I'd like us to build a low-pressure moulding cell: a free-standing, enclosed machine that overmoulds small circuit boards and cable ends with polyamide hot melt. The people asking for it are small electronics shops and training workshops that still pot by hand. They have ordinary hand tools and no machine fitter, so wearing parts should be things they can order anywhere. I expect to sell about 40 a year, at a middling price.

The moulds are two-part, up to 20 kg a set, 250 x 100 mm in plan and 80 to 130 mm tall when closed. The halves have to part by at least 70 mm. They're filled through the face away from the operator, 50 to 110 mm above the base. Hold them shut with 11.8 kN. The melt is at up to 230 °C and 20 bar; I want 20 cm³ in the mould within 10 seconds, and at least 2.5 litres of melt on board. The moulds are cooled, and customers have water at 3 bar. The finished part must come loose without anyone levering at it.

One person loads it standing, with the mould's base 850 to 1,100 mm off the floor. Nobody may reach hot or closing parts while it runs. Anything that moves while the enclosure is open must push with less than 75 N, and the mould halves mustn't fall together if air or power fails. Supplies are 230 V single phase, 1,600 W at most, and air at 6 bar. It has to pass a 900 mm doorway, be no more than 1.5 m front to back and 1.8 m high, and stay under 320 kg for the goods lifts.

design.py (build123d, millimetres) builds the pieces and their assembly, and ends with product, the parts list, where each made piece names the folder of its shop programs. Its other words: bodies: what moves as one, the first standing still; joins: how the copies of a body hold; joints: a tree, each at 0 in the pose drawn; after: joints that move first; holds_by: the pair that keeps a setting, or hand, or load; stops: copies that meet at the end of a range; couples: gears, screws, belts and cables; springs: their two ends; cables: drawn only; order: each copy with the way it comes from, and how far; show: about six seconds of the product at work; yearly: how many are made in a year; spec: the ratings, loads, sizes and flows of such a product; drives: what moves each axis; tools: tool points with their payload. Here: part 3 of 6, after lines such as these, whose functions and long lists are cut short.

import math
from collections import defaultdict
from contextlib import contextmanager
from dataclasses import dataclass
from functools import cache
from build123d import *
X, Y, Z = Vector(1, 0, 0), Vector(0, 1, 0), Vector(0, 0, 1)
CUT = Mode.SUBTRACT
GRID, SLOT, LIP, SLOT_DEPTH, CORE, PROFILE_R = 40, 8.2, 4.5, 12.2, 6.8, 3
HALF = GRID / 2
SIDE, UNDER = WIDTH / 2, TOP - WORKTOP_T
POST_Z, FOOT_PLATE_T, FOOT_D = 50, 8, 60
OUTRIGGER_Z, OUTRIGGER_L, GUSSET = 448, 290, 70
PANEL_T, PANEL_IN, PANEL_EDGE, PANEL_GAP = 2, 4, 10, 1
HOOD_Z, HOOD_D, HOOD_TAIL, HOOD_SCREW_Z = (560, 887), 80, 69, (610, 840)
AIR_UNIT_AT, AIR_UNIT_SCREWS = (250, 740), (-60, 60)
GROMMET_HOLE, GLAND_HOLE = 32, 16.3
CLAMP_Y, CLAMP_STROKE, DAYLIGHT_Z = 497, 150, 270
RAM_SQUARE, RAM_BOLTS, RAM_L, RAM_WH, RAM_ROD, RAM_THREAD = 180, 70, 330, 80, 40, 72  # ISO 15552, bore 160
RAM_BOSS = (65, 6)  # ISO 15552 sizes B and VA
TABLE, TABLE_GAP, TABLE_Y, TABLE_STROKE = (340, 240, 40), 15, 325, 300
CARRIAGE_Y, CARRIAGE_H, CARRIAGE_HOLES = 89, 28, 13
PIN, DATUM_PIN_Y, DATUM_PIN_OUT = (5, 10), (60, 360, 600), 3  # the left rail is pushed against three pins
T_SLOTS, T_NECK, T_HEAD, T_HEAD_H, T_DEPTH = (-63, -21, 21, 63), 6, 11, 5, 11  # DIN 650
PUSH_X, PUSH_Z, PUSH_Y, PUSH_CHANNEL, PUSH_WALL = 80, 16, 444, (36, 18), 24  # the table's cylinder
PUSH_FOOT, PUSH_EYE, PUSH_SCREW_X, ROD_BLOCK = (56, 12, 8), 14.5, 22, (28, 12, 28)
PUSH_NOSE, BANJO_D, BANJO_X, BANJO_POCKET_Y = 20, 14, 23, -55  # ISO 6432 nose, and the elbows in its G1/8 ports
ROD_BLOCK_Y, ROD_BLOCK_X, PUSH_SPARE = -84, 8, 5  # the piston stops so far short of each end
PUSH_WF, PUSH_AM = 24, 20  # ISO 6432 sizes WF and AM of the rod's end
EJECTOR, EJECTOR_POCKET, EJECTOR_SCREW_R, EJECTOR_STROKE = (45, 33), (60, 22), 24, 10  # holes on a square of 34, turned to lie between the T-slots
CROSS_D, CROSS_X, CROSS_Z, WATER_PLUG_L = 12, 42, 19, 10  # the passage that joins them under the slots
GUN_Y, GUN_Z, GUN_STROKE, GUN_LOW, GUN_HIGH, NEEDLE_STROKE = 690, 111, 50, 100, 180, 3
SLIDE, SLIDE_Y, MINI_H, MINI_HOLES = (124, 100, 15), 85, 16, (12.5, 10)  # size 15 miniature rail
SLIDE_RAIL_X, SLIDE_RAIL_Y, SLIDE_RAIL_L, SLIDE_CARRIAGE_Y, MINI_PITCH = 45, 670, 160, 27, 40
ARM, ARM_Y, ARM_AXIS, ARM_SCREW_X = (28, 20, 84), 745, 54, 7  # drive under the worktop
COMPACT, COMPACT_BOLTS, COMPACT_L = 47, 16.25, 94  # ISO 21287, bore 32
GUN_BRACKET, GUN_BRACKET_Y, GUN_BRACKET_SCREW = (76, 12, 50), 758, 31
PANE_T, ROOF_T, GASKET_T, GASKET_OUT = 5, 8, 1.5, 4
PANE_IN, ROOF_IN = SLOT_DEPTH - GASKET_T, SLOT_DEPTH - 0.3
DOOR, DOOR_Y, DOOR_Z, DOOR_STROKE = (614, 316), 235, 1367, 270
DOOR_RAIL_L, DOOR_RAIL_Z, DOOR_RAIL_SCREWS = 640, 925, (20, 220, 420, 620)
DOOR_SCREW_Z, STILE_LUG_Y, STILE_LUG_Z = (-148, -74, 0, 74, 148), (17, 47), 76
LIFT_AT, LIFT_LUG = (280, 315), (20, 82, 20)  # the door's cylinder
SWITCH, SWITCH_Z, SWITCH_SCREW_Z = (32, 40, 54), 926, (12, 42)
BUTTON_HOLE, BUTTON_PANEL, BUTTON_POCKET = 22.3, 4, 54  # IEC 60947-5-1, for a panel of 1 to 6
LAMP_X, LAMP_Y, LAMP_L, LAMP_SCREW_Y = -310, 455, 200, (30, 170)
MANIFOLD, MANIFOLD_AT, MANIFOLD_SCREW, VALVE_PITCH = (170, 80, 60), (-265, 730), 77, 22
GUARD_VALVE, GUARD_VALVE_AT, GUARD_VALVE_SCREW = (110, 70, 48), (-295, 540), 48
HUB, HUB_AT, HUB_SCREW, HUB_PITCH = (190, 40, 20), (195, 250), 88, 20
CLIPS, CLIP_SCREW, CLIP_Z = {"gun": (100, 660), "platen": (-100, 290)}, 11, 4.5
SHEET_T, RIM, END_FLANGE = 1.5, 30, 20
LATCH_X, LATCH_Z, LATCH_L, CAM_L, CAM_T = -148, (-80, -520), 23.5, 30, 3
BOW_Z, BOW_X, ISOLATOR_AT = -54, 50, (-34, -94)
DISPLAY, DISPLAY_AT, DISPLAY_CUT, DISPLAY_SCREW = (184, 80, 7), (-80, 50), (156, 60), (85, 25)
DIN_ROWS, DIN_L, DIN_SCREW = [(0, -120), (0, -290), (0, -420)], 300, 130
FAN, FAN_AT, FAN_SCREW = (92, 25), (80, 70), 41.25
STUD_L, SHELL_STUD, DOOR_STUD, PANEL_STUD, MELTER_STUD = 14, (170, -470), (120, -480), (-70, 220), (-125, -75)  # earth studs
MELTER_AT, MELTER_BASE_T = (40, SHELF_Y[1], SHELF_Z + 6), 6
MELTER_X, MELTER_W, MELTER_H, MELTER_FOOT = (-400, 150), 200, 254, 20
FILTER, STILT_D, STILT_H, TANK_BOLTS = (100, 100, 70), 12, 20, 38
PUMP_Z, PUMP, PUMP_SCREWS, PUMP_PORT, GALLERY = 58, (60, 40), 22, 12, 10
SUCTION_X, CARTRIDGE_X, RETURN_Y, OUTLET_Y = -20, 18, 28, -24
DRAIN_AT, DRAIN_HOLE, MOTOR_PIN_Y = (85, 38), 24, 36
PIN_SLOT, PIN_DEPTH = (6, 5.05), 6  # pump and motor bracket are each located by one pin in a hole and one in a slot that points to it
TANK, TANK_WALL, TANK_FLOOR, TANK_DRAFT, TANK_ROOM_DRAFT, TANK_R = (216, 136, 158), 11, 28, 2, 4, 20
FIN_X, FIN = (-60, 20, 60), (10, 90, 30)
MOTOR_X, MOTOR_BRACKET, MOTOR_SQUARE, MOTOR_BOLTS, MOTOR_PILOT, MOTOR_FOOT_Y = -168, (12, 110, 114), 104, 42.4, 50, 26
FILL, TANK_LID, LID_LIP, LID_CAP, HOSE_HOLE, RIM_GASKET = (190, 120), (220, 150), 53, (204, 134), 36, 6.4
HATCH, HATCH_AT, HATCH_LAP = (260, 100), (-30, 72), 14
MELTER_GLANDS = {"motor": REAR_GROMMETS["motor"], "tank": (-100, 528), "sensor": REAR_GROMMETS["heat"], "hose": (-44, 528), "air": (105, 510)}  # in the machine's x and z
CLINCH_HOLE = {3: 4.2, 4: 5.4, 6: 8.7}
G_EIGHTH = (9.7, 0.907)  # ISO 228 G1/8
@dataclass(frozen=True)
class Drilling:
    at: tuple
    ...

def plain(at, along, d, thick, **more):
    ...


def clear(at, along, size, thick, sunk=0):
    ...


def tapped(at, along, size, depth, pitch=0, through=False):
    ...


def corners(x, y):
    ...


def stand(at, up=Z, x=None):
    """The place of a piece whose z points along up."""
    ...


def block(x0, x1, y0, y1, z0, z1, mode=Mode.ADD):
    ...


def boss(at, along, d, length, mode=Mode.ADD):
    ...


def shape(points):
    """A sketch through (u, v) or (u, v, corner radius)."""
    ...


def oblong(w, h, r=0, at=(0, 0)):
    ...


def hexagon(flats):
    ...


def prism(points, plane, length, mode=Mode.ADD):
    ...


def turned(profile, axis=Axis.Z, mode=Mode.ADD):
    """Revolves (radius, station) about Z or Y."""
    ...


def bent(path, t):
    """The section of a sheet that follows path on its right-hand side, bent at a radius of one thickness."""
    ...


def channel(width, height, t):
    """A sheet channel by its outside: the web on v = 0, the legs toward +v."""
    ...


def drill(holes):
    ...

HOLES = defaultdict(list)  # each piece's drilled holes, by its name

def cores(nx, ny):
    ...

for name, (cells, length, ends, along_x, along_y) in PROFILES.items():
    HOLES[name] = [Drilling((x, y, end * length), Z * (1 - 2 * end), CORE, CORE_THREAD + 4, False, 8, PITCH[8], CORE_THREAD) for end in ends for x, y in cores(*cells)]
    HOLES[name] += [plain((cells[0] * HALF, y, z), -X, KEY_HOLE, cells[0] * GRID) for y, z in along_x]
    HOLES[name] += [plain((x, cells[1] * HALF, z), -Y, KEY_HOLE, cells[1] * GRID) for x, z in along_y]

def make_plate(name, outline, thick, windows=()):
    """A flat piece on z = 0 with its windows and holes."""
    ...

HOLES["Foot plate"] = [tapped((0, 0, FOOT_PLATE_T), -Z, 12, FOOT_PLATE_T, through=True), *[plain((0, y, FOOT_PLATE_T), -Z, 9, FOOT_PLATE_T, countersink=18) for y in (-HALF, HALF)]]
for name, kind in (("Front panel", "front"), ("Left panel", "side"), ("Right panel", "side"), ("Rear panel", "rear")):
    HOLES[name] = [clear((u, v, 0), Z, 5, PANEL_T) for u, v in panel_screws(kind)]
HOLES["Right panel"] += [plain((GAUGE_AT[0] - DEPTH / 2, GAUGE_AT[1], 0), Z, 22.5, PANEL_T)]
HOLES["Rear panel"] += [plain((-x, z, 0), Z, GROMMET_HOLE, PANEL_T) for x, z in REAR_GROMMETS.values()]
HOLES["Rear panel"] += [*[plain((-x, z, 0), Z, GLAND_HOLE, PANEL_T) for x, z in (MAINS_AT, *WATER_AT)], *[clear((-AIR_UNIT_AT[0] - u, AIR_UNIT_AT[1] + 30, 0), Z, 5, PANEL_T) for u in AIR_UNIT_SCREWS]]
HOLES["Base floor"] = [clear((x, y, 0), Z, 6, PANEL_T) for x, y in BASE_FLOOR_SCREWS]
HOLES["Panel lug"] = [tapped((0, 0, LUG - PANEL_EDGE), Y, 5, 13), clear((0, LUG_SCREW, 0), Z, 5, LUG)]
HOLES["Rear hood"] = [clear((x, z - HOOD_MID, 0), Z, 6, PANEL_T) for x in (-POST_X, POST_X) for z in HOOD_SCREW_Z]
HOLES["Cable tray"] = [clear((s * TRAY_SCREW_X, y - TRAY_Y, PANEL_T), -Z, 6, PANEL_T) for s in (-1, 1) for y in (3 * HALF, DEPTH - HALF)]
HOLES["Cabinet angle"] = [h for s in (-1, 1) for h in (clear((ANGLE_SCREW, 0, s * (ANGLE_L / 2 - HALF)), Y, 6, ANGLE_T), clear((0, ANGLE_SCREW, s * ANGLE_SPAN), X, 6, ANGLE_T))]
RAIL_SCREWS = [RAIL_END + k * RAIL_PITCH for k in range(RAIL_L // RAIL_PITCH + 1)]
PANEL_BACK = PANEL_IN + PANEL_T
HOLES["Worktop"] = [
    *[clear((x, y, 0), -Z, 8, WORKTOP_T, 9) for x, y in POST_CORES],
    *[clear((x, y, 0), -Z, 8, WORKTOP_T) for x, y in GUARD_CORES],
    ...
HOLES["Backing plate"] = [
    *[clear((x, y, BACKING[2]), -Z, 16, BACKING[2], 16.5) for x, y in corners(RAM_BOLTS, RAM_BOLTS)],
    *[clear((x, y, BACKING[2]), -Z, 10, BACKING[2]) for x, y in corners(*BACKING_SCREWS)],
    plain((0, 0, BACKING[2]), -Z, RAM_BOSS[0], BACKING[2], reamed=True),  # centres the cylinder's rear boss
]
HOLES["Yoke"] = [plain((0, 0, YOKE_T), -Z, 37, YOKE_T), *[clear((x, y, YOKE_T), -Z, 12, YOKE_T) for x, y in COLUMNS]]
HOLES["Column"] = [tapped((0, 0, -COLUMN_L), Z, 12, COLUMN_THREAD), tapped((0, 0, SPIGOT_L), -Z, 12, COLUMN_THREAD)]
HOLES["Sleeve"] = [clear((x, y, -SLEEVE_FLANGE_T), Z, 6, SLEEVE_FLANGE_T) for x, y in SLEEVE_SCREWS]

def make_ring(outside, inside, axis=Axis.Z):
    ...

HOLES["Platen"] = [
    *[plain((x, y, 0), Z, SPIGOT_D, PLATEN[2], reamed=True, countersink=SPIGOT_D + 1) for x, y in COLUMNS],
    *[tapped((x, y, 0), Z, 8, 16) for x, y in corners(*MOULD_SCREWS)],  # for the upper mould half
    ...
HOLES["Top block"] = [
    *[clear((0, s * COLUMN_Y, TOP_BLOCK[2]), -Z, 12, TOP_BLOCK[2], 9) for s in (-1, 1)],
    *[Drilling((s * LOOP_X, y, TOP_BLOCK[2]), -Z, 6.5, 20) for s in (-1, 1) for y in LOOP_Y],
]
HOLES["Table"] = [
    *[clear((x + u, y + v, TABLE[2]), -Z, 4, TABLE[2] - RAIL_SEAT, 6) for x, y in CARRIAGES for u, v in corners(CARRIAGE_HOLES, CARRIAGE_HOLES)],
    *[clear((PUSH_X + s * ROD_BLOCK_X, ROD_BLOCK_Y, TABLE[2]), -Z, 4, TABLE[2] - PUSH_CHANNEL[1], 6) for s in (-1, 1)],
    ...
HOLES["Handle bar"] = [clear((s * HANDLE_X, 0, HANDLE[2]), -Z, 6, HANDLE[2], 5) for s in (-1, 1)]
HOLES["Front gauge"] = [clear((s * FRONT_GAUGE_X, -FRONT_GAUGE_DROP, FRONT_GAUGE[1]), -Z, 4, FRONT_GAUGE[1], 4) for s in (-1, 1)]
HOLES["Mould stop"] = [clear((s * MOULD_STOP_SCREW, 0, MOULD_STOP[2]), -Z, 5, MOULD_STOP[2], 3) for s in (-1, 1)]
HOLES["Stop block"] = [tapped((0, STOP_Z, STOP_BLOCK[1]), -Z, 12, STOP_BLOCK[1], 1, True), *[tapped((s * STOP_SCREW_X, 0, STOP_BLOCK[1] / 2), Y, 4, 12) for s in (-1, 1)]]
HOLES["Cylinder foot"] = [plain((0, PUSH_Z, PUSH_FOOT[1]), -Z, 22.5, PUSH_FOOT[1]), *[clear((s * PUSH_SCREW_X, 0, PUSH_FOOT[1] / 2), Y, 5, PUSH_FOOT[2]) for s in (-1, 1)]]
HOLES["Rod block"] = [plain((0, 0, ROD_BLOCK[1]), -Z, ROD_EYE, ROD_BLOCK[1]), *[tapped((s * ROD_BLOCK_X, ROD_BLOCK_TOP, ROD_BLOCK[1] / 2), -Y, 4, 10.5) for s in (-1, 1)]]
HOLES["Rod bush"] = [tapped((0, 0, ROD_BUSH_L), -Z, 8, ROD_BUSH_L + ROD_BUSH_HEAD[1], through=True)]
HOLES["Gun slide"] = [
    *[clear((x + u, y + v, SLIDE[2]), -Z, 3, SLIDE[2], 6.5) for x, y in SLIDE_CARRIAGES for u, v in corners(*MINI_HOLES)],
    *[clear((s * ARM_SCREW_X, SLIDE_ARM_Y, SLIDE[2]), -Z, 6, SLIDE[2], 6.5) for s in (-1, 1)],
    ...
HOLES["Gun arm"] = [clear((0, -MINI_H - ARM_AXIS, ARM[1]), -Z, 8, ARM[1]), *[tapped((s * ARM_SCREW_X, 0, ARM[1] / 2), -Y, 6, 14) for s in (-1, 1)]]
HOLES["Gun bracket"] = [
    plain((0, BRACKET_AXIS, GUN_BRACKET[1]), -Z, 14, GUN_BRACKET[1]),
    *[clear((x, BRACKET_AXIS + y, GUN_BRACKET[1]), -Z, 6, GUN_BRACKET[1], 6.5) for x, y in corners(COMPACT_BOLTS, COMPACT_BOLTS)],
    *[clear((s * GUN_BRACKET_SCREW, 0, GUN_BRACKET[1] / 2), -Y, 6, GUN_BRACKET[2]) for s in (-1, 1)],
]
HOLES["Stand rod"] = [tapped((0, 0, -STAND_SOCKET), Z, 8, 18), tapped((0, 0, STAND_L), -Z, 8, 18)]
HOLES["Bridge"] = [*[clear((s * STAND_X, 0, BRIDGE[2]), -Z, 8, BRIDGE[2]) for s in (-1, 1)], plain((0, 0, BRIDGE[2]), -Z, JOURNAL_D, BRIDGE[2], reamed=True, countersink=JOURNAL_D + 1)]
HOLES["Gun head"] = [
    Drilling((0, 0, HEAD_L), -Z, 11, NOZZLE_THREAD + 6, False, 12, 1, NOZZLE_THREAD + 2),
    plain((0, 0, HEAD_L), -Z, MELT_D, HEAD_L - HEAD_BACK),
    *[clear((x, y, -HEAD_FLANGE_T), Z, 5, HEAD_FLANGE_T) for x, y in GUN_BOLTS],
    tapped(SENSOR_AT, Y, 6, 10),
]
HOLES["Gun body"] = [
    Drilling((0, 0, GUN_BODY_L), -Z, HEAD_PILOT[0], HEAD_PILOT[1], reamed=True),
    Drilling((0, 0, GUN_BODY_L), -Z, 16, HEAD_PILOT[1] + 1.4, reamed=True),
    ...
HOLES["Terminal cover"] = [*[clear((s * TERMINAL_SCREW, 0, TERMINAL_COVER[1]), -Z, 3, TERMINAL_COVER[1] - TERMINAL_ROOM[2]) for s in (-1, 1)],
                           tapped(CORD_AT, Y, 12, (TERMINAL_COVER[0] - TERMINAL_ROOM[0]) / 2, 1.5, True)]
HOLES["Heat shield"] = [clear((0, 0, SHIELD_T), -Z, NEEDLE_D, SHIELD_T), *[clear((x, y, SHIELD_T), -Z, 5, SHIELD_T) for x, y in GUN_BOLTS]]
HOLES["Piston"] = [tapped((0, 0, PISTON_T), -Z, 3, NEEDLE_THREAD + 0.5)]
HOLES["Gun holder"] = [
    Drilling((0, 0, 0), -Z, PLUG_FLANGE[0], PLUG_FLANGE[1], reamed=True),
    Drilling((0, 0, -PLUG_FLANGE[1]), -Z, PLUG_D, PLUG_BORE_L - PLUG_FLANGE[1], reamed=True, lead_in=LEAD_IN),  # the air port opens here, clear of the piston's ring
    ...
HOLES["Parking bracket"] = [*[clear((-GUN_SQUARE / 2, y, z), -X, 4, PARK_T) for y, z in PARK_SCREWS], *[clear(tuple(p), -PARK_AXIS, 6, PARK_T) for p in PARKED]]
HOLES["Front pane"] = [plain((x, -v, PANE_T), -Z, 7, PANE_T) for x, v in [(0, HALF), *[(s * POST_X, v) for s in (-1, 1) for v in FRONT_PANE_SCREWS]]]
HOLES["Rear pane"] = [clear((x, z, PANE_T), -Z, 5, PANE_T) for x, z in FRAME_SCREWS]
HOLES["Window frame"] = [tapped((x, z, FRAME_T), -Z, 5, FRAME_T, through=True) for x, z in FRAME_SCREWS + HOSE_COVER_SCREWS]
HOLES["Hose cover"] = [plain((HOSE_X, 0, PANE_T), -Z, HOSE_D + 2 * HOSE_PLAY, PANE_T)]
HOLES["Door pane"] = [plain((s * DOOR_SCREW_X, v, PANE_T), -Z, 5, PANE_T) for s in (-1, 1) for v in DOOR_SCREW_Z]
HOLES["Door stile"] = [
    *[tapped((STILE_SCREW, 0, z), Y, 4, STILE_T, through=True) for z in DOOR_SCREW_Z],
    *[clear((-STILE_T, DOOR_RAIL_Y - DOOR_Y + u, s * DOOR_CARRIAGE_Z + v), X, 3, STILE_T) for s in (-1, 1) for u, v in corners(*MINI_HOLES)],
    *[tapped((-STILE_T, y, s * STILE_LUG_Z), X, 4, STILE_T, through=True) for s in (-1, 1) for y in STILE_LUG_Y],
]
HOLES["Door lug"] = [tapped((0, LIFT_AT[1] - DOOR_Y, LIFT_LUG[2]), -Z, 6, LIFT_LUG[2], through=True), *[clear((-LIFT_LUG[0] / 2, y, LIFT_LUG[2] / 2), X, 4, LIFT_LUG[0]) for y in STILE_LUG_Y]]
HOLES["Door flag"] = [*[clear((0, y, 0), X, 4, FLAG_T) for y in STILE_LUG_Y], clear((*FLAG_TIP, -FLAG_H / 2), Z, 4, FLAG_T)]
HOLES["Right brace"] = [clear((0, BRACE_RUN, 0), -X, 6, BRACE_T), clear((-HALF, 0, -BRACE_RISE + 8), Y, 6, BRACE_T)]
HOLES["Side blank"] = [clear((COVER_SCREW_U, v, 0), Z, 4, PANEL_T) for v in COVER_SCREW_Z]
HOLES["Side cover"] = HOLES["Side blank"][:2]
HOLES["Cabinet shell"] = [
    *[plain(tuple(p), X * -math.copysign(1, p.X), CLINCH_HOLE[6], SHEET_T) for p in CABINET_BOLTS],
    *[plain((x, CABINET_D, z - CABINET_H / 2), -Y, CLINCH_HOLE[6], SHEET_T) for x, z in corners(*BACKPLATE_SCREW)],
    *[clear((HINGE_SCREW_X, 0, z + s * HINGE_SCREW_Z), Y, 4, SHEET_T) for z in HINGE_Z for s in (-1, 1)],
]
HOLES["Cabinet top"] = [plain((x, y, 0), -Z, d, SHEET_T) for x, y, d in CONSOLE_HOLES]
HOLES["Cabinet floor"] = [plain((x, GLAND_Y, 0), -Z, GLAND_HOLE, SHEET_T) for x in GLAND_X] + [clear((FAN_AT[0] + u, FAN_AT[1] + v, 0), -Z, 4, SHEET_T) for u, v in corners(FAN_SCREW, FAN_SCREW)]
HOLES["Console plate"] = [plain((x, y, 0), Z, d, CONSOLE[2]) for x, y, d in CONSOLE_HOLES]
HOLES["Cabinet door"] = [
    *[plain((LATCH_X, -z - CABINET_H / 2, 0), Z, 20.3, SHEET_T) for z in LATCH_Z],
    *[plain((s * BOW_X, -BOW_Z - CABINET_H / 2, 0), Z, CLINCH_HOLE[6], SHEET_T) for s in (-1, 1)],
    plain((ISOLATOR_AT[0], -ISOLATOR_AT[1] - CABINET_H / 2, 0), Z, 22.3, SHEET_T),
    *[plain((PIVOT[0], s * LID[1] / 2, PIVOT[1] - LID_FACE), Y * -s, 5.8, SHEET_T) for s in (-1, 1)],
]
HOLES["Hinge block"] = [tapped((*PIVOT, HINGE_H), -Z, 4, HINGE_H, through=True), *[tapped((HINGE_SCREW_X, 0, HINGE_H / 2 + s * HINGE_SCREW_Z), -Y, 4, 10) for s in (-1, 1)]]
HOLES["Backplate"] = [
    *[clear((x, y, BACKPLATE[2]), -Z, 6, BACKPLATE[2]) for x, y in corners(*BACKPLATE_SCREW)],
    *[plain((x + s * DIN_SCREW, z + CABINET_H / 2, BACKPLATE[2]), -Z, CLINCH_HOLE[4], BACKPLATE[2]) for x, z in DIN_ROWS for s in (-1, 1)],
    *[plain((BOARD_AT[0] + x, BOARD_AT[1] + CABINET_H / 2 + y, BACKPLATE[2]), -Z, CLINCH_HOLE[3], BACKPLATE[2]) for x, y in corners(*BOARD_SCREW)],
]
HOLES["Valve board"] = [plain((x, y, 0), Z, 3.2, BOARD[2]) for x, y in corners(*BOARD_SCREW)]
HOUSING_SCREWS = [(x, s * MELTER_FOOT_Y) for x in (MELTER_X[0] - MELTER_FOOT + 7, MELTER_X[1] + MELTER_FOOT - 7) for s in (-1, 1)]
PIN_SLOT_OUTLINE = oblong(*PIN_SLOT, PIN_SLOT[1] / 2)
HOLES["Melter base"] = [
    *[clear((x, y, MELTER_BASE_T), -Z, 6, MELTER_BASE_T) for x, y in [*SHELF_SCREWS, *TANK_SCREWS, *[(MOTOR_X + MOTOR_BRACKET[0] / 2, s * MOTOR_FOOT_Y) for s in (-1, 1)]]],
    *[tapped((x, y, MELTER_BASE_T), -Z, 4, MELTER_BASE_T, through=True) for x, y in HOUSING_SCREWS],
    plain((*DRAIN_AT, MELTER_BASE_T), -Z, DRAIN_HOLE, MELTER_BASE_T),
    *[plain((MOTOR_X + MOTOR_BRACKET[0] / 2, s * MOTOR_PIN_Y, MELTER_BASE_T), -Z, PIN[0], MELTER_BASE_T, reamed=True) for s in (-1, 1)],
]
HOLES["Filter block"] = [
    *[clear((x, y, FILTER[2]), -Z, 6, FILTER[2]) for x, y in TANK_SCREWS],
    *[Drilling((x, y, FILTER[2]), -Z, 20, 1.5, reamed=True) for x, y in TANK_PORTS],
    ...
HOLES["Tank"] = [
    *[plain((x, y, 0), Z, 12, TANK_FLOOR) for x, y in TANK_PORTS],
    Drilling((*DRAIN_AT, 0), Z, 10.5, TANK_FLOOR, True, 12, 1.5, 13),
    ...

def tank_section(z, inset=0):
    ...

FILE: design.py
def make_tank_casting(stock=0):
    """Sand cast with its floor up; stock stands on the floor's underside."""
    with BuildPart() as tank:
        extrude(tank_section(-stock), amount=TANK[2] + stock, dir=Z, taper=-TANK_DRAFT)
        extrude(tank_section(TANK_FLOOR, TANK_WALL), amount=TANK[2] - TANK_FLOOR, dir=Z, taper=-TANK_ROOM_DRAFT, mode=CUT)
        for x in FIN_X:
            extrude(Pos(0, 0, TANK_FLOOR) * shape(oblong(*FIN[:2], 4, (x, 0))), amount=FIN[2], dir=Z, taper=TANK_DRAFT + 1)
        fillet([e for e in tank.edges() if abs(e.bounding_box().min.Z - TANK_FLOOR) < 0.01 and e.bounding_box().size.Z < 0.01], 4)
    return tank.part


def make_tank():
    with BuildPart() as tank:
        add(make_tank_casting())
        drill(HOLES["Tank"])
    return tank.part


HOLES["Motor bracket"] = [
    plain((0, PUMP_Z, MOTOR_BRACKET[0]), -Z, MOTOR_PILOT, MOTOR_BRACKET[0], reamed=True),
    *[clear((x, PUMP_Z + y, MOTOR_BRACKET[0]), -Z, 8, MOTOR_BRACKET[0]) for x, y in corners(MOTOR_BOLTS, MOTOR_BOLTS)],
    *[tapped((s * MOTOR_FOOT_Y, 0, MOTOR_BRACKET[0] / 2), Y, 6, 12) for s in (-1, 1)],
    Drilling((-MOTOR_PIN_Y, 0, MOTOR_BRACKET[0] / 2), Y, PIN[0], PIN_DEPTH, reamed=True),
]
MOTOR_PIN_SLOT = Plane((MOTOR_PIN_Y, 0, MOTOR_BRACKET[0] / 2), x_dir=X, z_dir=Y)


def make_motor_bracket():
    with BuildPart() as bracket:
        add(make_plate("Motor bracket", oblong(*MOTOR_BRACKET[1:], 2, (0, MOTOR_BRACKET[2] / 2)), MOTOR_BRACKET[0]))
        prism(PIN_SLOT_OUTLINE, MOTOR_PIN_SLOT, PIN_DEPTH, CUT)
    return bracket.part


HOLES["Motor shield"] = [*[clear((x, PUMP_Z + y, SHEET_T), -Z, 8, SHEET_T) for x, y in corners(MOTOR_BOLTS, MOTOR_BOLTS)], plain((0, PUMP_Z, SHEET_T), -Z, 22, SHEET_T)]


def make_motor_shield():
    """A bright wall that parts the vented motor room from the hot one."""
    high = MELTER_H - 2 * SHEET_T
    return make_plate("Motor shield", oblong(MELTER_W - 4 * SHEET_T, high - 1, 2, (0, (high + 1) / 2)), SHEET_T)


OUTLET_Z = PUMP_Z - PUMP_PORT
HOLES["Melter housing"] = [*[clear((x, y, 0), Z, 4, SHEET_T) for x, y in HOUSING_SCREWS], plain((MELTER_X[1], OUTLET_Y, OUTLET_Z), -X, HOSE_HOLE, SHEET_T)]
MOTOR_VENTS = [oblong(6, 90, 2.5, (y, PUMP_Z + 6)) for y in range(-56, 57, 14)]


def make_melter_housing():
    left, right = MELTER_X
    with BuildPart() as housing:
        prism(bent([(left - MELTER_FOOT, SHEET_T), (left, SHEET_T), (left, MELTER_H), (right, MELTER_H), (right, SHEET_T), (right + MELTER_FOOT, SHEET_T)], SHEET_T), Plane.XZ.offset(MELTER_W / 2 - SHEET_T), 2 * SHEET_T - MELTER_W)
        prism(oblong(*FILL, 6), Plane.XY.offset(MELTER_H), -SHEET_T, CUT)
        extrude([Plane.YZ.offset(left) * shape(vent) for vent in MOTOR_VENTS], amount=SHEET_T, dir=X, mode=CUT)
        drill(HOLES["Melter housing"])
    return housing.part


MELTER_WALL = [(MELTER_X[0], 0), (MELTER_X[1], 0), (MELTER_X[1], MELTER_H, 2 * SHEET_T), (MELTER_X[0], MELTER_H, 2 * SHEET_T)]
HATCH_SCREWS = [(HATCH_AT[0] + u, HATCH_AT[1] + v) for u, v in corners((HATCH[0] + HATCH_LAP) / 2, (HATCH[1] + HATCH_LAP) / 2)]
HOLES["Melter front"] = [plain((x - MELTER_AT[0], z - MELTER_AT[2], SHEET_T), -Z, GLAND_HOLE, SHEET_T) for x, z in MELTER_GLANDS.values()]
HOLES["Melter back"] = [plain((x, z, SHEET_T), -Z, CLINCH_HOLE[4], SHEET_T) for x, z in HATCH_SCREWS]
HOLES["Melter hatch"] = [clear((x, z, 0), Z, 4, SHEET_T) for x, z in HATCH_SCREWS]


def make_melter_front():
    return make_plate("Melter front", MELTER_WALL, SHEET_T)


def make_melter_back():
    return make_plate("Melter back", MELTER_WALL, SHEET_T, [oblong(*HATCH, 6, HATCH_AT), *[oblong(6, 70, 2.5, (x, 200)) for x in range(-370, -199, 17)]])


def make_melter_hatch():
    """Behind it lie the drain cock, the filter, the bypass valve, the heaters, the sensor, the cut-out and the coupling."""
    return make_plate("Melter hatch", oblong(HATCH[0] + 2 * HATCH_LAP, HATCH[1] + 2 * HATCH_LAP, 6, HATCH_AT), SHEET_T)


HOLES["Tank lid"] = HOLES["Lid cap"] = [clear((0, 0, 0), Z, 6, SHEET_T)]


def make_tank_lid():
    """It lies on the housing; two lips drop into the filling hole."""
    (w, d), lip, reach = TANK_LID, LID_LIP, FILL[0] / 2 - 1
    relief = reach - 2 * SHEET_T - 1
    quarter = [(relief, lip), (relief, lip + 2), (w / 2, lip + 2, 2), (w / 2, d / 2, 6)]
    half = [(p[0], -p[1], *p[2:]) for p in quarter[::-1]] + quarter
    with BuildPart() as lid:
        prism(half + [(-p[0], -p[1], *p[2:]) for p in half], Plane.XY, SHEET_T)
        prism(bent([(-reach, -10), (-reach, SHEET_T), (reach, SHEET_T), (reach, -10)], SHEET_T), Plane.XZ.offset(-lip), 2 * lip)
        drill(HOLES["Tank lid"])
    return lid.part


def make_lid_cap():
    """A pan over the lid's felt. Its top lies on z = 0, and its rim stops short of the hot lid."""
    (w, d), corner = LID_CAP, 2 * SHEET_T + 0.5
    with BuildPart() as cap:
        prism(channel(w, STILT_H, SHEET_T), Plane.XZ.offset(d / 2 - corner), 2 * corner - d)
        prism(channel(d, STILT_H, SHEET_T), Plane.YZ.offset(corner - w / 2), w - 2 * corner)
        drill(HOLES["Lid cap"])
    return cap.part


# ---------------------------------------------------------------- standard parts
CAP_HEAD = {3: 5.5, 4: 7, 5: 8.5, 6: 10, 8: 13, 10: 16, 12: 18, 16: 24}
BUTTON_HEAD = {3: 5.7, 4: 7.6, 5: 9.5, 6: 10.5, 8: 14}
WASHERS = {"Washer M3": (3.2, 7, 0.5), "Washer M4": (4.3, 9, 0.8), "Washer M5": (5.3, 10, 1), "Washer M6": (6.4, 12, 1.6), "Washer M8": (8.4, 16, 1.6),
           "Spring washer": (5.3, 11, 1.2), "Spring washer M6": (6.4, 14, 1.5)}
SOCKET = {3: 2.5, 4: 3, 5: 4, 6: 5, 8: 6, 10: 8, 12: 10, 16: 14}


def make_screw(head, d, length, key, sunk):
    top, tip = head[0][1], min(0.12 * d, 0.6)
    with BuildPart() as screw:
        turned([(0, top), *head, (d / 2, head[-1][1]), (d / 2, tip - length), (d / 2 - tip, -length), (0, -length)] if head[-1][0] > d / 2 else [(0, top), *head, (d / 2, tip - length), (d / 2 - tip, -length), (0, -length)])
        prism(hexagon(key), Plane.XY.offset(top), -sunk, CUT)
    return screw.part


def make_cap_screw(d, length):  # ISO 4762
    r = CAP_HEAD[d] / 2
    return make_screw([(r - d / 10, d), (r, 0.9 * d), (r, 0)], d, length, SOCKET[d], 0.55 * d)


def make_button_screw(d, length):  # ISO 7380
    r, high = BUTTON_HEAD[d] / 2, 0.55 * d
    return make_screw([(0.45 * r, high), (0.9 * r, 0.4 * high), (r, 0.15 * high), (r, 0)], d, length, 0.6 * d, 0.6 * high)


def make_countersunk_screw(d, length):  # ISO 10642
    return make_screw([(1.12 * d, 0), (d / 2, -0.62 * d)], d, length, 0.625 * d, 0.4 * d)


def make_set_screw(d, length):  # ISO 4026
    return make_screw([(d / 2, 0)], d, length, d / 2, 0.5 * d)


def make_water_plug(d):  # DIN 906
    return make_screw([(d / 2, 0)], d, WATER_PLUG_L, d / 2, WATER_PLUG_L / 2)


def make_nut(d, flats, high):
    with BuildPart() as nut:
        prism(hexagon(flats), Plane.XY, high)
        boss((0, 0, 0), Z, d, high, CUT)
    return nut.part


def make_washer(bore, d, thick):
    return make_ring([(d / 2, thick), (d / 2, 0)], [(bore / 2, thick), (bore / 2, 0)])


def make_o_ring(bore, cord):
    with BuildPart() as ring:
        Torus((bore + cord) / 2, cord / 2)
    return ring.part


def make_stepped(*steps, start=0, bore=0):
    """A round part along z, from (diameter, length) pairs."""
    profile, z = [(bore / 2, start)], start
    for d, length in steps:
        profile, z = profile + [(d / 2, z), (d / 2, z + length)], z + length
    with BuildPart() as part:
        turned(profile + [(bore / 2, z)])
    return part.part


def make_dowel(d, length):  # ISO 2338
    with BuildPart() as dowel:
        turned([(0, 0), (0.4 * d, 0), (d / 2, d / 10), (d / 2, length - d / 10), (0.4 * d, length), (0, length)])
    return dowel.part


# ---------------------------------------------------------------- bought frame parts; z = 0 is the profile's face, y runs along its slot
def make_slot_nut(size):
    with BuildPart() as nut:
        prism(oblong(15, 7.8, 1), Plane.XY.offset(-LIP), -4)
        boss((0, 0, -LIP), Z, 7.8, 3)
        drill(HOLES[f"Slot nut M{size}"])
    return nut.part


for size in (3, 4, 6):
    HOLES[f"Slot nut M{size}"] = [tapped((0, 0, 3 - LIP), -Z, size, 7, through=True)]
HOLES["Panel block"] = [tapped((HALF - PANEL_BACK, 0, PANEL_EDGE), -X, 5, 13)]


def make_panel_block():
    with BuildPart() as holder:
        block(-8, HALF - PANEL_BACK, -9, 9, 0, 18)
        block(-4, 4, -9, 9, -LIP, 0)
        block(-8, 8, -9, 9, -7, -LIP)
        drill(HOLES["Panel block"])
    return holder.part


def make_levelling_foot():
    with BuildPart() as foot:
        turned([(0, 0), (FOOT_D / 2, 0), (FOOT_D / 2, 6, 2), (13, 20, 3), (11, 26), (6, 26), (6, 74), (5, 75), (0, 75)])
        prism(hexagon(14), Plane.XY.offset(26), 7)
    return foot.part


GUSSET_T, GUSSET_SCREW = 6, 38
HOLES["Gusset"] = [clear((0, GUSSET_SCREW, GUSSET_T), -Z, 6, GUSSET_T), clear((0, GUSSET_T, GUSSET_SCREW), -Y, 6, GUSSET_T)]


def make_gusset():
    with BuildPart() as gusset:
        prism([(0, 0), (GUSSET, 0), (GUSSET, GUSSET_T), (GUSSET_T, GUSSET), (0, GUSSET)], Plane.YZ.offset(1 - HALF), GRID - 2)
        block(4 - HALF, HALF - 4, GUSSET_T, GUSSET, GUSSET_T, GUSSET, CUT)
        drill(HOLES["Gusset"])
    return gusset.part


def make_post_cap():
    with BuildPart() as cap:
        prism(oblong(2 * GRID, 2 * GRID, PROFILE_R), Plane.XY, 4)
        for x, y in cores(2, 2):
            boss((x, y, 0), -Z, CORE + 0.1, 10)  # the pegs have crush ribs
    return cap.part


HOOD_SPACER_L = HOOD_D - PANEL_T
HOLES["Hood spacer"] = [tapped((0, 0, HOOD_SPACER_L), -Z, 6, 12)]


def make_hood_spacer():
    with BuildPart() as spacer:
        prism(hexagon(13), Plane.XY, HOOD_SPACER_L)
        boss((0, 0, 0), -Z, 6, 10)
        drill(HOLES["Hood spacer"])
    return spacer.part


def make_gasket(light):
    """Edge channel round a pane, whose underside is on z = 0."""
    wall = GASKET_T
    with BuildPart() as gasket:
        prism([p[:2] for p in light(PANE_IN + wall)], Plane.XY.offset(-wall), PANE_T + 2 * wall)
        prism([p[:2] for p in light(PANE_IN)], Plane.XY, PANE_T, CUT)
        prism(light(-GASKET_OUT), Plane.XY.offset(-wall), PANE_T + 2 * wall, CUT)
    return gasket.part


def make_grommet(hole, thick):
    """The wall's far face is on z = 0."""
    return make_stepped((hole + 2, 2), (hole, thick), (hole + 6, 2), start=-2, bore=hole - 5)


HOLES["Cable clip"] = [clear((0, CLIP_SCREW, -3), Z, 4, 3)]


def make_cable_clip():
    """It hangs under z = 0; the cable runs along x."""
    with BuildPart() as clip:
        block(-5, 5, 0, CLIP_SCREW + 5, -3, 0)
        boss((-5, 0, -CLIP_Z), X, 2 * CLIP_Z - 0.2, 10)
        boss((-5, 0, -CLIP_Z), X, 6, 10, CUT)
        drill(HOLES["Cable clip"])
    return clip.part


# ---------------------------------------------------------------- guides: y along the rail, z = 0 under it
def rail_section(high, play=0):
    half = [(7.5 + play, 0), (7.5 + play, high - 5.5 + play), (6 + play, high - 4.5 + play), (6 + play, high - 3 - play), (7.5 + play, high - 2 - play), (7.5 + play, high + play)]
    return half + [(-u, v) for u, v in half[::-1]]


RAIL_H, MINI_RAIL_H, RAIL_SUNK, MINI_SUNK = 15, 10, 5.3, 4.5
HOLES["Table rail"] = [plain((0, y, RAIL_H), -Z, 4.5, RAIL_H, counterbore=(7.5, RAIL_SUNK)) for y in RAIL_SCREWS]
for name, length in (("Slide rail", SLIDE_RAIL_L), ("Door rail", DOOR_RAIL_L)):
    HOLES[name] = [plain((0, y, MINI_RAIL_H), -Z, 3.5, MINI_RAIL_H, counterbore=(6, MINI_SUNK)) for y in range(MINI_PITCH // 2, length, MINI_PITCH)]
HOLES["Table carriage"] = [tapped((x, y, CARRIAGE_H), -Z, 4, 5) for x, y in corners(CARRIAGE_HOLES, CARRIAGE_HOLES)]
HOLES["Slide carriage"] = HOLES["Door carriage"] = [tapped((x, y, MINI_H), -Z, 3, 4) for x, y in corners(*MINI_HOLES)]


def make_rail(name, high, length):
    with BuildPart() as rail:
        prism(rail_section(high), Plane.XZ, -length)
        drill(HOLES[name])
    return rail.part


def make_carriage(name, rail_high, width, length, high):
    with BuildPart() as carriage:
        block(-width / 2, width / 2, 8 - length / 2, length / 2 - 8, 4, high)
        block(0.5 - width / 2, width / 2 - 0.5, -length / 2, length / 2, 4, high - 1)
        prism(rail_section(rail_high, 0.03), Plane.XZ.offset(length / 2), -length, CUT)
        drill(HOLES[name])
    return carriage.part


# ---------------------------------------------------------------- air cylinders: the rod leaves along z
def hollow(bore, floor, stroke, piston, rod, mouth):
    boss((0, 0, floor), Z, bore, stroke + piston, CUT)
    boss((0, 0, floor), Z, rod + max(0.06, rod / 200), mouth - floor, CUT)


def make_piston_rod(bore, floor, piston, rod, end, thread=(), holes=()):
    with BuildPart() as part:
        add(make_stepped((bore - max(0.06, bore / 400), piston), (rod, end - floor - piston), *([thread] if thread else []), start=floor))
        if holes:
            drill(holes)
    return part.part


HOLES["Clamp cylinder"] = [tapped((x, y, 0), Z, 16, 26) for x, y in corners(RAM_BOLTS, RAM_BOLTS)]
RAM_CAP, RAM_PISTON, RAM_VALVE = 55, (160, 70, 40), 35
RAM_PORTS = [(-RAM_SQUARE / 2 - RAM_VALVE, 0, z) for z in (RAM_CAP / 2 + 5, RAM_L - RAM_CAP / 2)]
RAM_SWITCH = (RAM_BOLTS, RAM_BOLTS + 16, 90)


def make_clamp_cylinder():
    with BuildPart() as cylinder:
        for z in (0, RAM_L - RAM_CAP):
            prism(oblong(RAM_SQUARE, RAM_SQUARE, 18), Plane.XY.offset(z), RAM_CAP)
        add(make_stepped((RAM_BOSS[0] - 0.2, RAM_BOSS[1] + 1), (170, RAM_L - 1), (RAM_BOSS[0], 50), start=-RAM_BOSS[1]))
        for x, y in corners(RAM_BOLTS, RAM_BOLTS):
            boss((x, y, RAM_CAP), Z, 16, RAM_L - 2 * RAM_CAP)
        for x, y, z in RAM_PORTS:
            block(x, -RAM_SQUARE / 2, -16, 16, z - 16, z + 16)  # pilot check valves with throttles
        for z in (RAM_SWITCH[2], RAM_SWITCH[2] + CLAMP_STROKE):
            block(RAM_BOLTS - 10, RAM_BOLTS + 10, RAM_BOLTS - 2, RAM_SWITCH[1], z - 12, z + 12)  # position switches
        hollow(*RAM_PISTON[:2], CLAMP_STROKE, RAM_PISTON[2], RAM_ROD, RAM_L + 50)
        drill(HOLES["Clamp cylinder"])
    return cylinder.part


PUSH_STROKE = TABLE_STROKE + 2 * PUSH_SPARE
PUSH_L, PUSH_PISTON = PUSH_STROKE + 68, (20, PUSH_SPARE - PUSH_STROKE - 42, 12)
PUSH_END = PUSH_Y + PUSH_FOOT[1] - CLAMP_Y - ROD_BLOCK_Y - ROD_BLOCK[1] / 2
PUSH_TIP = PUSH_SPARE + PUSH_WF + PUSH_AM
PUSH_PORTS, PUSH_SWITCH = [(BANJO_X, 0, -28), (BANJO_X, 0, 28 - PUSH_L)], (13.5, -7, -60)


def make_table_cylinder():  # ISO 6432, bore 20
    with BuildPart() as cylinder:
        add(make_stepped((27, 16), (22, PUSH_L - 32), (27, 16), (22, PUSH_NOSE), start=-PUSH_L))
        for port, toward in zip(PUSH_PORTS, (Z, -Z)):
            boss(Vector(0, 0, port[2]) + toward * 20, X, BANJO_D, BANJO_X + BANJO_D / 2)
            boss(port, toward, 10, 20)
        x, y, z = PUSH_SWITCH
        block(8, x + 2.5, y - 2.5, y + 2.5, z, z + 24)  # the switch that reports the table out
        hollow(PUSH_PISTON[0], PUSH_PISTON[1] - PUSH_SPARE, PUSH_STROKE, PUSH_PISTON[2], 8, PUSH_NOSE)
    return cylinder.part


LIFT_L, LIFT_PISTON = DOOR_STROKE + 56, (16, -DOOR_STROKE - 36, 10)
LIFT_END = DOOR_Z - STILE_LUG_Z + LIFT_LUG[2] / 2 - 2 - UNDER - DOOR_STROKE
LIFT_PORT_Y, LIFT_PORT_Z = 9, (-20, 8 - LIFT_L)
HOLES["Door cylinder"] = [tapped((0, LIFT_PORT_Y, z), -Y, 5, 4) for z in LIFT_PORT_Z]


def make_door_cylinder():  # ISO 6432, bore 16
    with BuildPart() as cylinder:
        add(make_stepped((20, 16), (18, LIFT_L - 44), (20, 28), (16, 17), start=-LIFT_L))
        for z in LIFT_PORT_Z:
            block(-7, 7, LIFT_PORT_Y, LIFT_PORT_Y + 2, z - 8, z + 8, CUT)
        hollow(*LIFT_PISTON[:2], DOOR_STROKE, LIFT_PISTON[2], 6, 17)
        drill(HOLES["Door cylinder"])
    return cylinder.part


DOOR_FITTINGS, FITTING_FEED, FITTING_TOP = ("Door tee", "Door check valve"), (20, 0, 10), (0, 0, 32)


def make_port_fitting(d):
    """It screws into a cylinder's port, with one tube at its side and one at its top."""
    with BuildPart() as fitting:
        add(make_stepped((5, 3.5), (d, 20), (9, FITTING_TOP[2] - 20), start=-3.5))
        boss(FITTING_FEED, -X, 8.5, FITTING_FEED[0])
    return fitting.part

COMPACT_PISTON, COMPACT_END = (32, -GUN_STROKE - 30, 8), GUN_BRACKET_Y + GUN_BRACKET[1] - ARM_Y - ARM[1] / 2
COMPACT_PORTS = [(0, -COMPACT / 2 - 12, z) for z in (-10, 10 - COMPACT_L)]
COMPACT_SWITCHES = [(COMPACT / 2 + 5, 0, COMPACT_PISTON[1] + COMPACT_PISTON[2] / 2 + out) for out in (0, GUN_STROKE)]
HOLES["Gun cylinder"] = [tapped((x, y, 0), -Z, 6, 13) for x, y in corners(COMPACT_BOLTS, COMPACT_BOLTS)]
HOLES["Gun rod"] = [tapped((0, 0, COMPACT_END), -Z, 8, 14)]


def make_gun_cylinder():
    with BuildPart() as cylinder:
        prism(oblong(COMPACT, COMPACT, 5), Plane.XY, -COMPACT_L)
        for port in COMPACT_PORTS:
            boss(port, Y, 12, 13)
        for x, y, z in COMPACT_SWITCHES:
            block(COMPACT / 2, x, y - 3, y + 3, z - 11, z + 11)  # gun back, and gun forward
        hollow(*COMPACT_PISTON[:2], GUN_STROKE, COMPACT_PISTON[2], 12, 0)
        drill(HOLES["Gun cylinder"])
    return cylinder.part


EJECTOR_PISTON, EJECTOR_PORT = (32, -29, 8), (-21, -36, -27)
HOLES["Ejector cylinder"] = [tapped((x, y, 0), -Z, 6, 11) for s in (-1, 1) for x, y in ((s * EJECTOR_SCREW_R, 0), (0, s * EJECTOR_SCREW_R))]


def make_ejector_cylinder():
    with BuildPart() as cylinder:
        extrude(Rot(0, 0, 45) * shape(oblong(EJECTOR[0], EJECTOR[0], 7)), amount=EJECTOR[1], dir=-Z)
        x, _, z = EJECTOR_PORT
        boss((x - 2, x - 2, z), X + Y, 8, 12)
        boss(EJECTOR_PORT, Y, 7.5, 15)
        hollow(*EJECTOR_PISTON[:2], EJECTOR_STROKE, EJECTOR_PISTON[2], 12, 0)
        drill(HOLES["Ejector cylinder"])
    return cylinder.part


# ---------------------------------------------------------------- bought parts on the worktop
T_NUT_Z = T_HEAD_H - T_DEPTH
HOLES["T-nut"] = [tapped((0, 0, T_NUT_Z + 4), -Z, 5, 8, through=True)]


def make_t_nut():  # DIN 508, for a slot of 6
    with BuildPart() as nut:
        block(-5, 5, -5, 5, T_NUT_Z - 4, T_NUT_Z)
        block(-5, 5, -2.85, 2.85, T_NUT_Z, T_NUT_Z + 4)
        drill(HOLES["T-nut"])
    return nut.part


BUTTON_STEM, CONTACT_BLOCK = 16, (30, 40, 44)


def make_button_base():
    with BuildPart() as base:
        prism(oblong(28, 28, 3), Plane.XY, 9)
        boss((0, 0, 0), -Z, 22, BUTTON_STEM)
    return base.part


HOLES["Contact block"] = [tapped((0, 0, 0), -Z, 22, BUTTON_STEM - BUTTON_PANEL, 1.5)]


def make_contact_block():
    with BuildPart() as contacts:
        prism(oblong(*CONTACT_BLOCK[:2], 3), Plane.XY, -CONTACT_BLOCK[2])
        drill(HOLES["Contact block"])
    return contacts.part


def make_mushroom():
    with BuildPart() as head:
        turned([(0, 0), (15, 0), (15, 19, 3), (0, 20)])
    return head.part


LAMP_D, LAMP_Z, LAMP_PLUG_L = 28, 22, 55
HOLES["Lamp"] = [clear((22, y, 4), -Z, 4, 4) for y in LAMP_SCREW_Y]


def make_lamp():
    with BuildPart() as lamp:
        boss((0, 0, LAMP_Z), Y, LAMP_D, LAMP_L)
        fillet(lamp.edges().sort_by(Axis.Y)[0], 8)
        for y in LAMP_SCREW_Y:
            block(-10, 29, y - 7, y + 7, 0, 4)
            block(-7, 7, y - 7, y + 7, 4, 12)
        drill(HOLES["Lamp"])
    return lamp.part


HOLES["Door switch"] = [clear((SWITCH[0], 0, z), -X, 4, SWITCH[0], 12) for z in SWITCH_SCREW_Z]
SWITCH_PORT = (SWITCH[0] + 14, 0, 27)


def make_door_switch():
    with BuildPart() as switch:
        prism(oblong(*SWITCH[:2], 4, (SWITCH[0] / 2, 0)), Plane.XY, SWITCH[2])
        boss(SWITCH_PORT, -X, 12, 14)
        drill(HOLES["Door switch"])
    return switch.part


def make_box(w, d, h, r=1):
    with BuildPart() as box:
        prism(oblong(w, d, r), Plane.XY, h)
    return box.part


HOLES["Valve manifold"] = [clear((s * MANIFOLD_SCREW, 0, 0), -Z, 5, 10) for s in (-1, 1)]
VALVES = ("clamp", "gun", "ejector", "needle", "door", "table")  # a blank in the supply passage parts the first four from the last two
VALVE_PORTS = {name: [((k - 2.5) * VALVE_PITCH, y, -MANIFOLD[2]) for y in (-18, 18)] for k, name in enumerate(VALVES)}
THROTTLED = [("gun", 0), ("gun", 1), ("ejector", 0), ("door", 0), ("door", 1), ("table", 0), ("table", 1)]
HOLES["Valve manifold"] += [tapped(VALVE_PORTS[name][side], Z, G_EIGHTH[0], 6, G_EIGHTH[1]) for name, side in THROTTLED]
THROTTLE_L = 22


def make_valve_manifold():
    w, d, h = MANIFOLD
    with BuildPart() as manifold:
        block(-w / 2, w / 2, -d / 2, d / 2, -10, 0)
        block(-3 * VALVE_PITCH, 3 * VALVE_PITCH, -d / 2, d / 2, -38, -10)
        for (x, _, _), _ in VALVE_PORTS.values():
            block(x - 10, x + 10, 2 - d / 2, d / 2 - 2, 8 - h, -38)
        add([Pos(*port) * make_stepped((14, 8)) for pair in VALVE_PORTS.values() for port in pair])
        drill(HOLES["Valve manifold"])
    return manifold.part


def make_speed_control():
    with BuildPart() as control:
        add(make_stepped((G_EIGHTH[0], 5.5), (14, 14), (11, THROTTLE_L - 14), start=-5.5))
        add(stand((0, 0, 8), Y) * make_stepped((6, 11), (9, 5)))  # the needle's knob and lock nut
    return control.part


HOLES["Guard valve"] = [clear((s * GUARD_VALVE_SCREW, 0, 0), -Z, 5, 10) for s in (-1, 1)]


def make_guard_valve():
    w, d, h = GUARD_VALVE
    with BuildPart() as valve:
        block(-w / 2, w / 2, -d / 2, d / 2, -10, 0)
        block(15 - w / 2, w / 2 - 15, -d / 2, d / 2, 12 - h, -10)
        for s in (-1, 1):
            block(s * 4, s * 34, 5 - d / 2, d / 2 - 5, -h, 12 - h)  # its two valves in series, each with a monitoring switch
        drill(HOLES["Guard valve"])
    return valve.part


HOLES["Sensor hub"] = [clear((s * HUB_SCREW, 0, 0), -Z, 4, HUB[2]) for s in (-1, 1)]
HUB_PORTS = [((k - 3.5) * HUB_PITCH, s * HUB_PITCH / 2, -HUB[2] - 8) for s in (-1, 1) for k in range(8)]


def make_sensor_hub():
    with BuildPart() as hub:
        prism(oblong(*HUB[:2], 3), Plane.XY, -HUB[2])
        add([Pos(*port) * make_stepped((10, 8)) for port in HUB_PORTS])
        drill(HOLES["Sensor hub"])
    return hub.part


HOLES["Air unit"] = [tapped((u, 30, 0), Z, 5, 12) for u in AIR_UNIT_SCREWS]
AIR_UNIT_HALF, AIR_UNIT_AXIS = 72, 32
AIR_PLUG, MELT_AIR = (48, 85, AIR_UNIT_AXIS), (52, -62, AIR_UNIT_AXIS)


def make_air_unit():
    """Lockable valve, filter-regulator with gauge, dump valve with pressure switch, and below it the regulator that sets the melt's pressure; z points away from the panel."""
    with BuildPart() as unit:
        block(-AIR_UNIT_HALF, AIR_UNIT_HALF, -20, 40, 0, 56)
        boss((0, -20, AIR_UNIT_AXIS), -Y, 40, 90)
        boss((0, 40, AIR_UNIT_AXIS), Y, 32, 40)
        boss((0, 10, 56), Z, 40, 18)
        boss((-48, 10, 56), Z, 30, 16)
        block(34, 62, 40, AIR_PLUG[1], 14, 50)
        block(34, 70, MELT_AIR[1], -20, 14, 50)
        boss((MELT_AIR[0], -41, 50), Z, 26, 22)
        drill(HOLES["Air unit"])
    return unit.part


def make_elbow(thread, rise, stem, arm, passage):
    """A fitting that screws in along -z and turns toward x; arm is (diameter, length) pairs."""
    with BuildPart() as elbow:
        boss((0, 0, 0), -Z, *thread)
        prism(hexagon(stem + 1), Plane.XY, 5)
        boss((0, 0, 5), Z, stem, rise - 5 + stem / 2)
        add(stand((0, 0, rise), X) * make_stepped(*arm))
        boss((0, 0, rise), -Z, passage, rise + thread[1], CUT)
        boss((-passage / 2, 0, rise), X, passage - 0.2, passage + sum(length for _, length in arm), CUT)
    return elbow.part


AIR_ELBOWS = {"Opening throttle": (12, [(8, 14), (12, 22), (9, 8), (13, 30), (10, 16), (7, 10)]), "Closing throttle": (24, [(8, 14), (12, 22), (9, 8), (13, 24), (10, 12), (7, 8)])}
HOSE_ELBOW, CORD_ELBOW, WATER_ELBOW = [(14, 22), (25, 22)], (13, [(14, 16)]), (8, [(9.6, 14)])
WATER_COUPLING = [(9, 14), (7, 4), (13, 22), (10, 12), (8, 10)]

# ---------------------------------------------------------------- bought parts of the cabinet; z = 0 is the panel's outside
HOLES["Display"] = [tapped((x, y, 0), Z, 3, 4.5, through=True) for x, y in corners(*DISPLAY_SCREW)]
SCREEN, SCREEN_AT = (84, 18, 1), (-14, 16)
KEYS = [(x, y) for x in (-70, -48, -26, -4, 18) for y in (-24, -6)] + [(x, y) for x in (48, 70) for y in (-24, -6, 12)]


def make_display():
    with BuildPart() as display:
        prism(oblong(*DISPLAY[:2], 6), Plane.XY, DISPLAY[2])
        prism(oblong(DISPLAY_CUT[0] - 1, DISPLAY_CUT[1] - 1, 2), Plane.XY, -32)
        prism(oblong(*SCREEN[:2], 1, SCREEN_AT), Plane.XY.offset(DISPLAY[2]), -SCREEN[2], CUT)
        extrude([Pos(0, 0, DISPLAY[2]) * shape(oblong(15, 11, 2, key)) for key in KEYS], amount=0.6, dir=Z)
        drill(HOLES["Display"])
    return display.part


def make_panel_switch(bezel, high):
    """The body of a 16 mm switch."""
    with BuildPart() as switch:
        prism(oblong(*bezel), Plane.XY, high)
        add(make_stepped((14, 18), (16, 14), start=-32))
    return switch.part


def make_keys():
    """The key in the lock, its ring, and the spare key that hangs from it."""
    with BuildPart() as keys:
        prism([(-4, 0), (4, 0), (4, 4), (11, 9, 4), (11, 26, 8), (-11, 26, 8), (-11, 9, 4), (-4, 4)], Plane.YZ.offset(-1), 2)
        with Locations(stand((0, -8, 19), Y)):
            Torus(9, 0.8)
        prism([(-11, 14, 8), (-11, -4, 4), (-4, -9), (-4, -32), (0, -36), (4, -32), (4, -9), (11, -4, 4), (11, 14, 8)], Plane((9, -14, 13), X, (0, -0.34, 0.94)), 2)
    return keys.part


def make_toggle():
    with BuildPart() as toggle:
        add(make_panel_switch((22, 22, 3), 5))
        add(make_stepped((9, 10), (4, 22), start=5))
        prism(oblong(22, 44, 3, (0, 26)), Plane.XZ.offset(6), -12)
        prism(oblong(17, 40, 1, (0, 25)), Plane.XZ.offset(6), -12, CUT)
        boss((0, 0, 5), Z, 4, 32)
    return toggle.part


BOW_H = 38
HOLES["Bow handle"] = [clear((s * BOW_X, 0, BOW_H), -Z, 6, BOW_H, BOW_H - 8) for s in (-1, 1)]


def make_bow_handle():
    half = [(BOW_X + 11, 0), (BOW_X + 11, 16, 6), (BOW_X - 12, BOW_H, 22)]
    inner = [(BOW_X - 18, 27, 12), (BOW_X - 11, 12, 4), (BOW_X - 11, 0)]
    with BuildPart() as handle:
        prism(half + [(-p[0], *p[1:]) for p in half[::-1]] + [(-p[0], *p[1:]) for p in inner[::-1]] + inner, Plane.XZ.offset(10), -20)
        drill(HOLES["Bow handle"])
    return handle.part


def make_isolator_knob():
    with BuildPart() as knob:
        add(make_stepped((22, 12), (32, 12), start=-12))
        prism(oblong(10, 46, 4, (0, -10)), Plane.XY.offset(12), 10)
    return knob.part


HOLES["Isolator"] = [tapped((0, 0, 0), -Z, 22, 14, 1.5)]


def make_isolator():
    with BuildPart() as isolator:
        prism(oblong(48, 48, 3), Plane.XY, -45)
        drill(HOLES["Isolator"])
    return isolator.part


def make_latch_housing():
    with BuildPart() as housing:
        prism(oblong(30, 36, 6), Plane.XY, 6)
        boss((0, 0, 0), -Z, 20, LATCH_L - 0.1)
        boss((0, 0, 6), -Z, 12.1, LATCH_L + 6, CUT)
        boss((0, 0, 6), -Z, 16.2, 4, CUT)
    return housing.part


HOLES["Latch insert"] = [tapped((0, 0, 0.2 - LATCH_L - CAM_T), Z, 5, 10)]


def make_latch_insert():
    with BuildPart() as insert:
        add(make_stepped((12, LATCH_L + 2), (16, 3), start=-LATCH_L))
        prism(oblong(8, 8, 0.5), Plane.XY.offset(-LATCH_L), 0.2 - CAM_T)
        block(-8, 8, -1.5, 1.5, 3, 5, CUT)
        drill(HOLES["Latch insert"])
    return insert.part


def make_latch_cam():
    with BuildPart() as cam:
        add(make_plate("Latch cam", [(9, -9, 4), (9, 9, 4), (-CAM_L, 7, 4), (-CAM_L, -7, 4)], CAM_T, [oblong(8.2, 8.2)]))
        for s in (-1, 1):
            prism([(s * 3, CAM_T), (s * 10, CAM_T), (s * 10, 1)], Plane.YZ.offset(-CAM_L), CAM_L - 11, CUT)  # ramps that draw the door onto its bumpers
    return cam.part


def make_gland():
    with BuildPart() as gland:
        add(make_stepped((16, 8), (15.2, 5.5), (21.2, 14), (18, 5.5), start=-8))
        prism(hexagon(19), Plane.XY, 3.5)
        boss((0, 0, -8), Z, 10, 33, CUT)
    return gland.part


HOLES["Fan"] = [tapped((x, y, 0), Z, 4, 10) for x, y in corners(FAN_SCREW, FAN_SCREW)]


def make_fan():
    with BuildPart() as fan:
        prism(oblong(FAN[0], FAN[0], 5), Plane.XY, FAN[1])
        boss((0, 0, 0), Z, FAN[0] - 4, FAN[1], CUT)
        boss((0, 0, 1), Z, 34, FAN[1] - 1)
        with Locations((0, 0, FAN[1] - 1.5)), PolarLocations(FAN[0] / 4, 4, 45):
            Box(FAN[0] / 2, 4, 3)
        drill(HOLES["Fan"])
    return fan.part


def make_stud(foot=8, shank=0):
    """A stud with its lock washer, ring lug and nut: to weld on, or with a shank to screw in."""
    with BuildPart() as stud:
        add(make_stepped(*[(6, shank)] * bool(shank), (foot, 1), (12, 3), (6, STUD_L - 4), start=-shank))
        prism(hexagon(10), Plane.XY.offset(4), 5)
    return stud.part


DIN_H = 7.5
HOLES["Top-hat rail"] = [clear((s * DIN_SCREW, 0, 0), Z, 4, 1) for s in (-1, 1)]


def make_top_hat_rail():  # EN 60715, 35 x 7.5
    half = [(13.5, 0), (13.5, DIN_H - 1), (17.5, DIN_H - 1), (17.5, DIN_H), (12.5, DIN_H), (12.5, 1)]
    with BuildPart() as rail:
        prism(half + [(-u, v) for u, v in half[::-1]], Plane.YZ.offset(-DIN_L / 2), DIN_L)
        drill(HOLES["Top-hat rail"])
    return rail.part


# name: (what it is, row, places along the rail, width, height, depth, grams, finish)
DEVICES = {
    "Controller": ("programmable controller 24 V 12 W, 24 inputs, 16 outputs 0.5 A", 0, [-95], 110, 100, 75, 420, "dark grey plastic"),
    "Temperature module": ("Pt100 input module 24 V 2 W, 4 channels", 0, [-4], 70, 100, 75, 220, "dark grey plastic"),
    "Safety relay": ("two-channel safety relay 24 V 2 W, contacts 6 A", 0, [44, 68], 23, 100, 110, 190, "yellow plastic"),
    "Power supply": ("power supply 230 V to 24 V 5 A 120 W, fused and proof against short circuit", 0, [110], 55, 110, 105, 600, "aluminium"),
    "Breaker": ("two-pole circuit breaker 230 V C10 with residual-current trip 30 mA", 1, [-128], 36, 85, 70, 230, "light grey plastic"),
    "Contactor": ("contactor 230 V 9 A, coil 24 V", 1, [-80], 45, 80, 85, 290, "light grey plastic"),
    "Heater relay": ("solid-state relay 230 V 10 A with heat sink", 1, [-36, -6, 24], 23, 100, 100, 200, "black plastic"),
    "Inverter": ("frequency inverter 230 V 0.37 kW with torque limit", 1, [100], 72, 130, 125, 900, "dark grey plastic"),
    "Terminal strip": ("terminal strip 2.5 mm2 with earth terminals, 44 ways", 2, [0], 270, 50, 48, 450, "light grey plastic"),
}
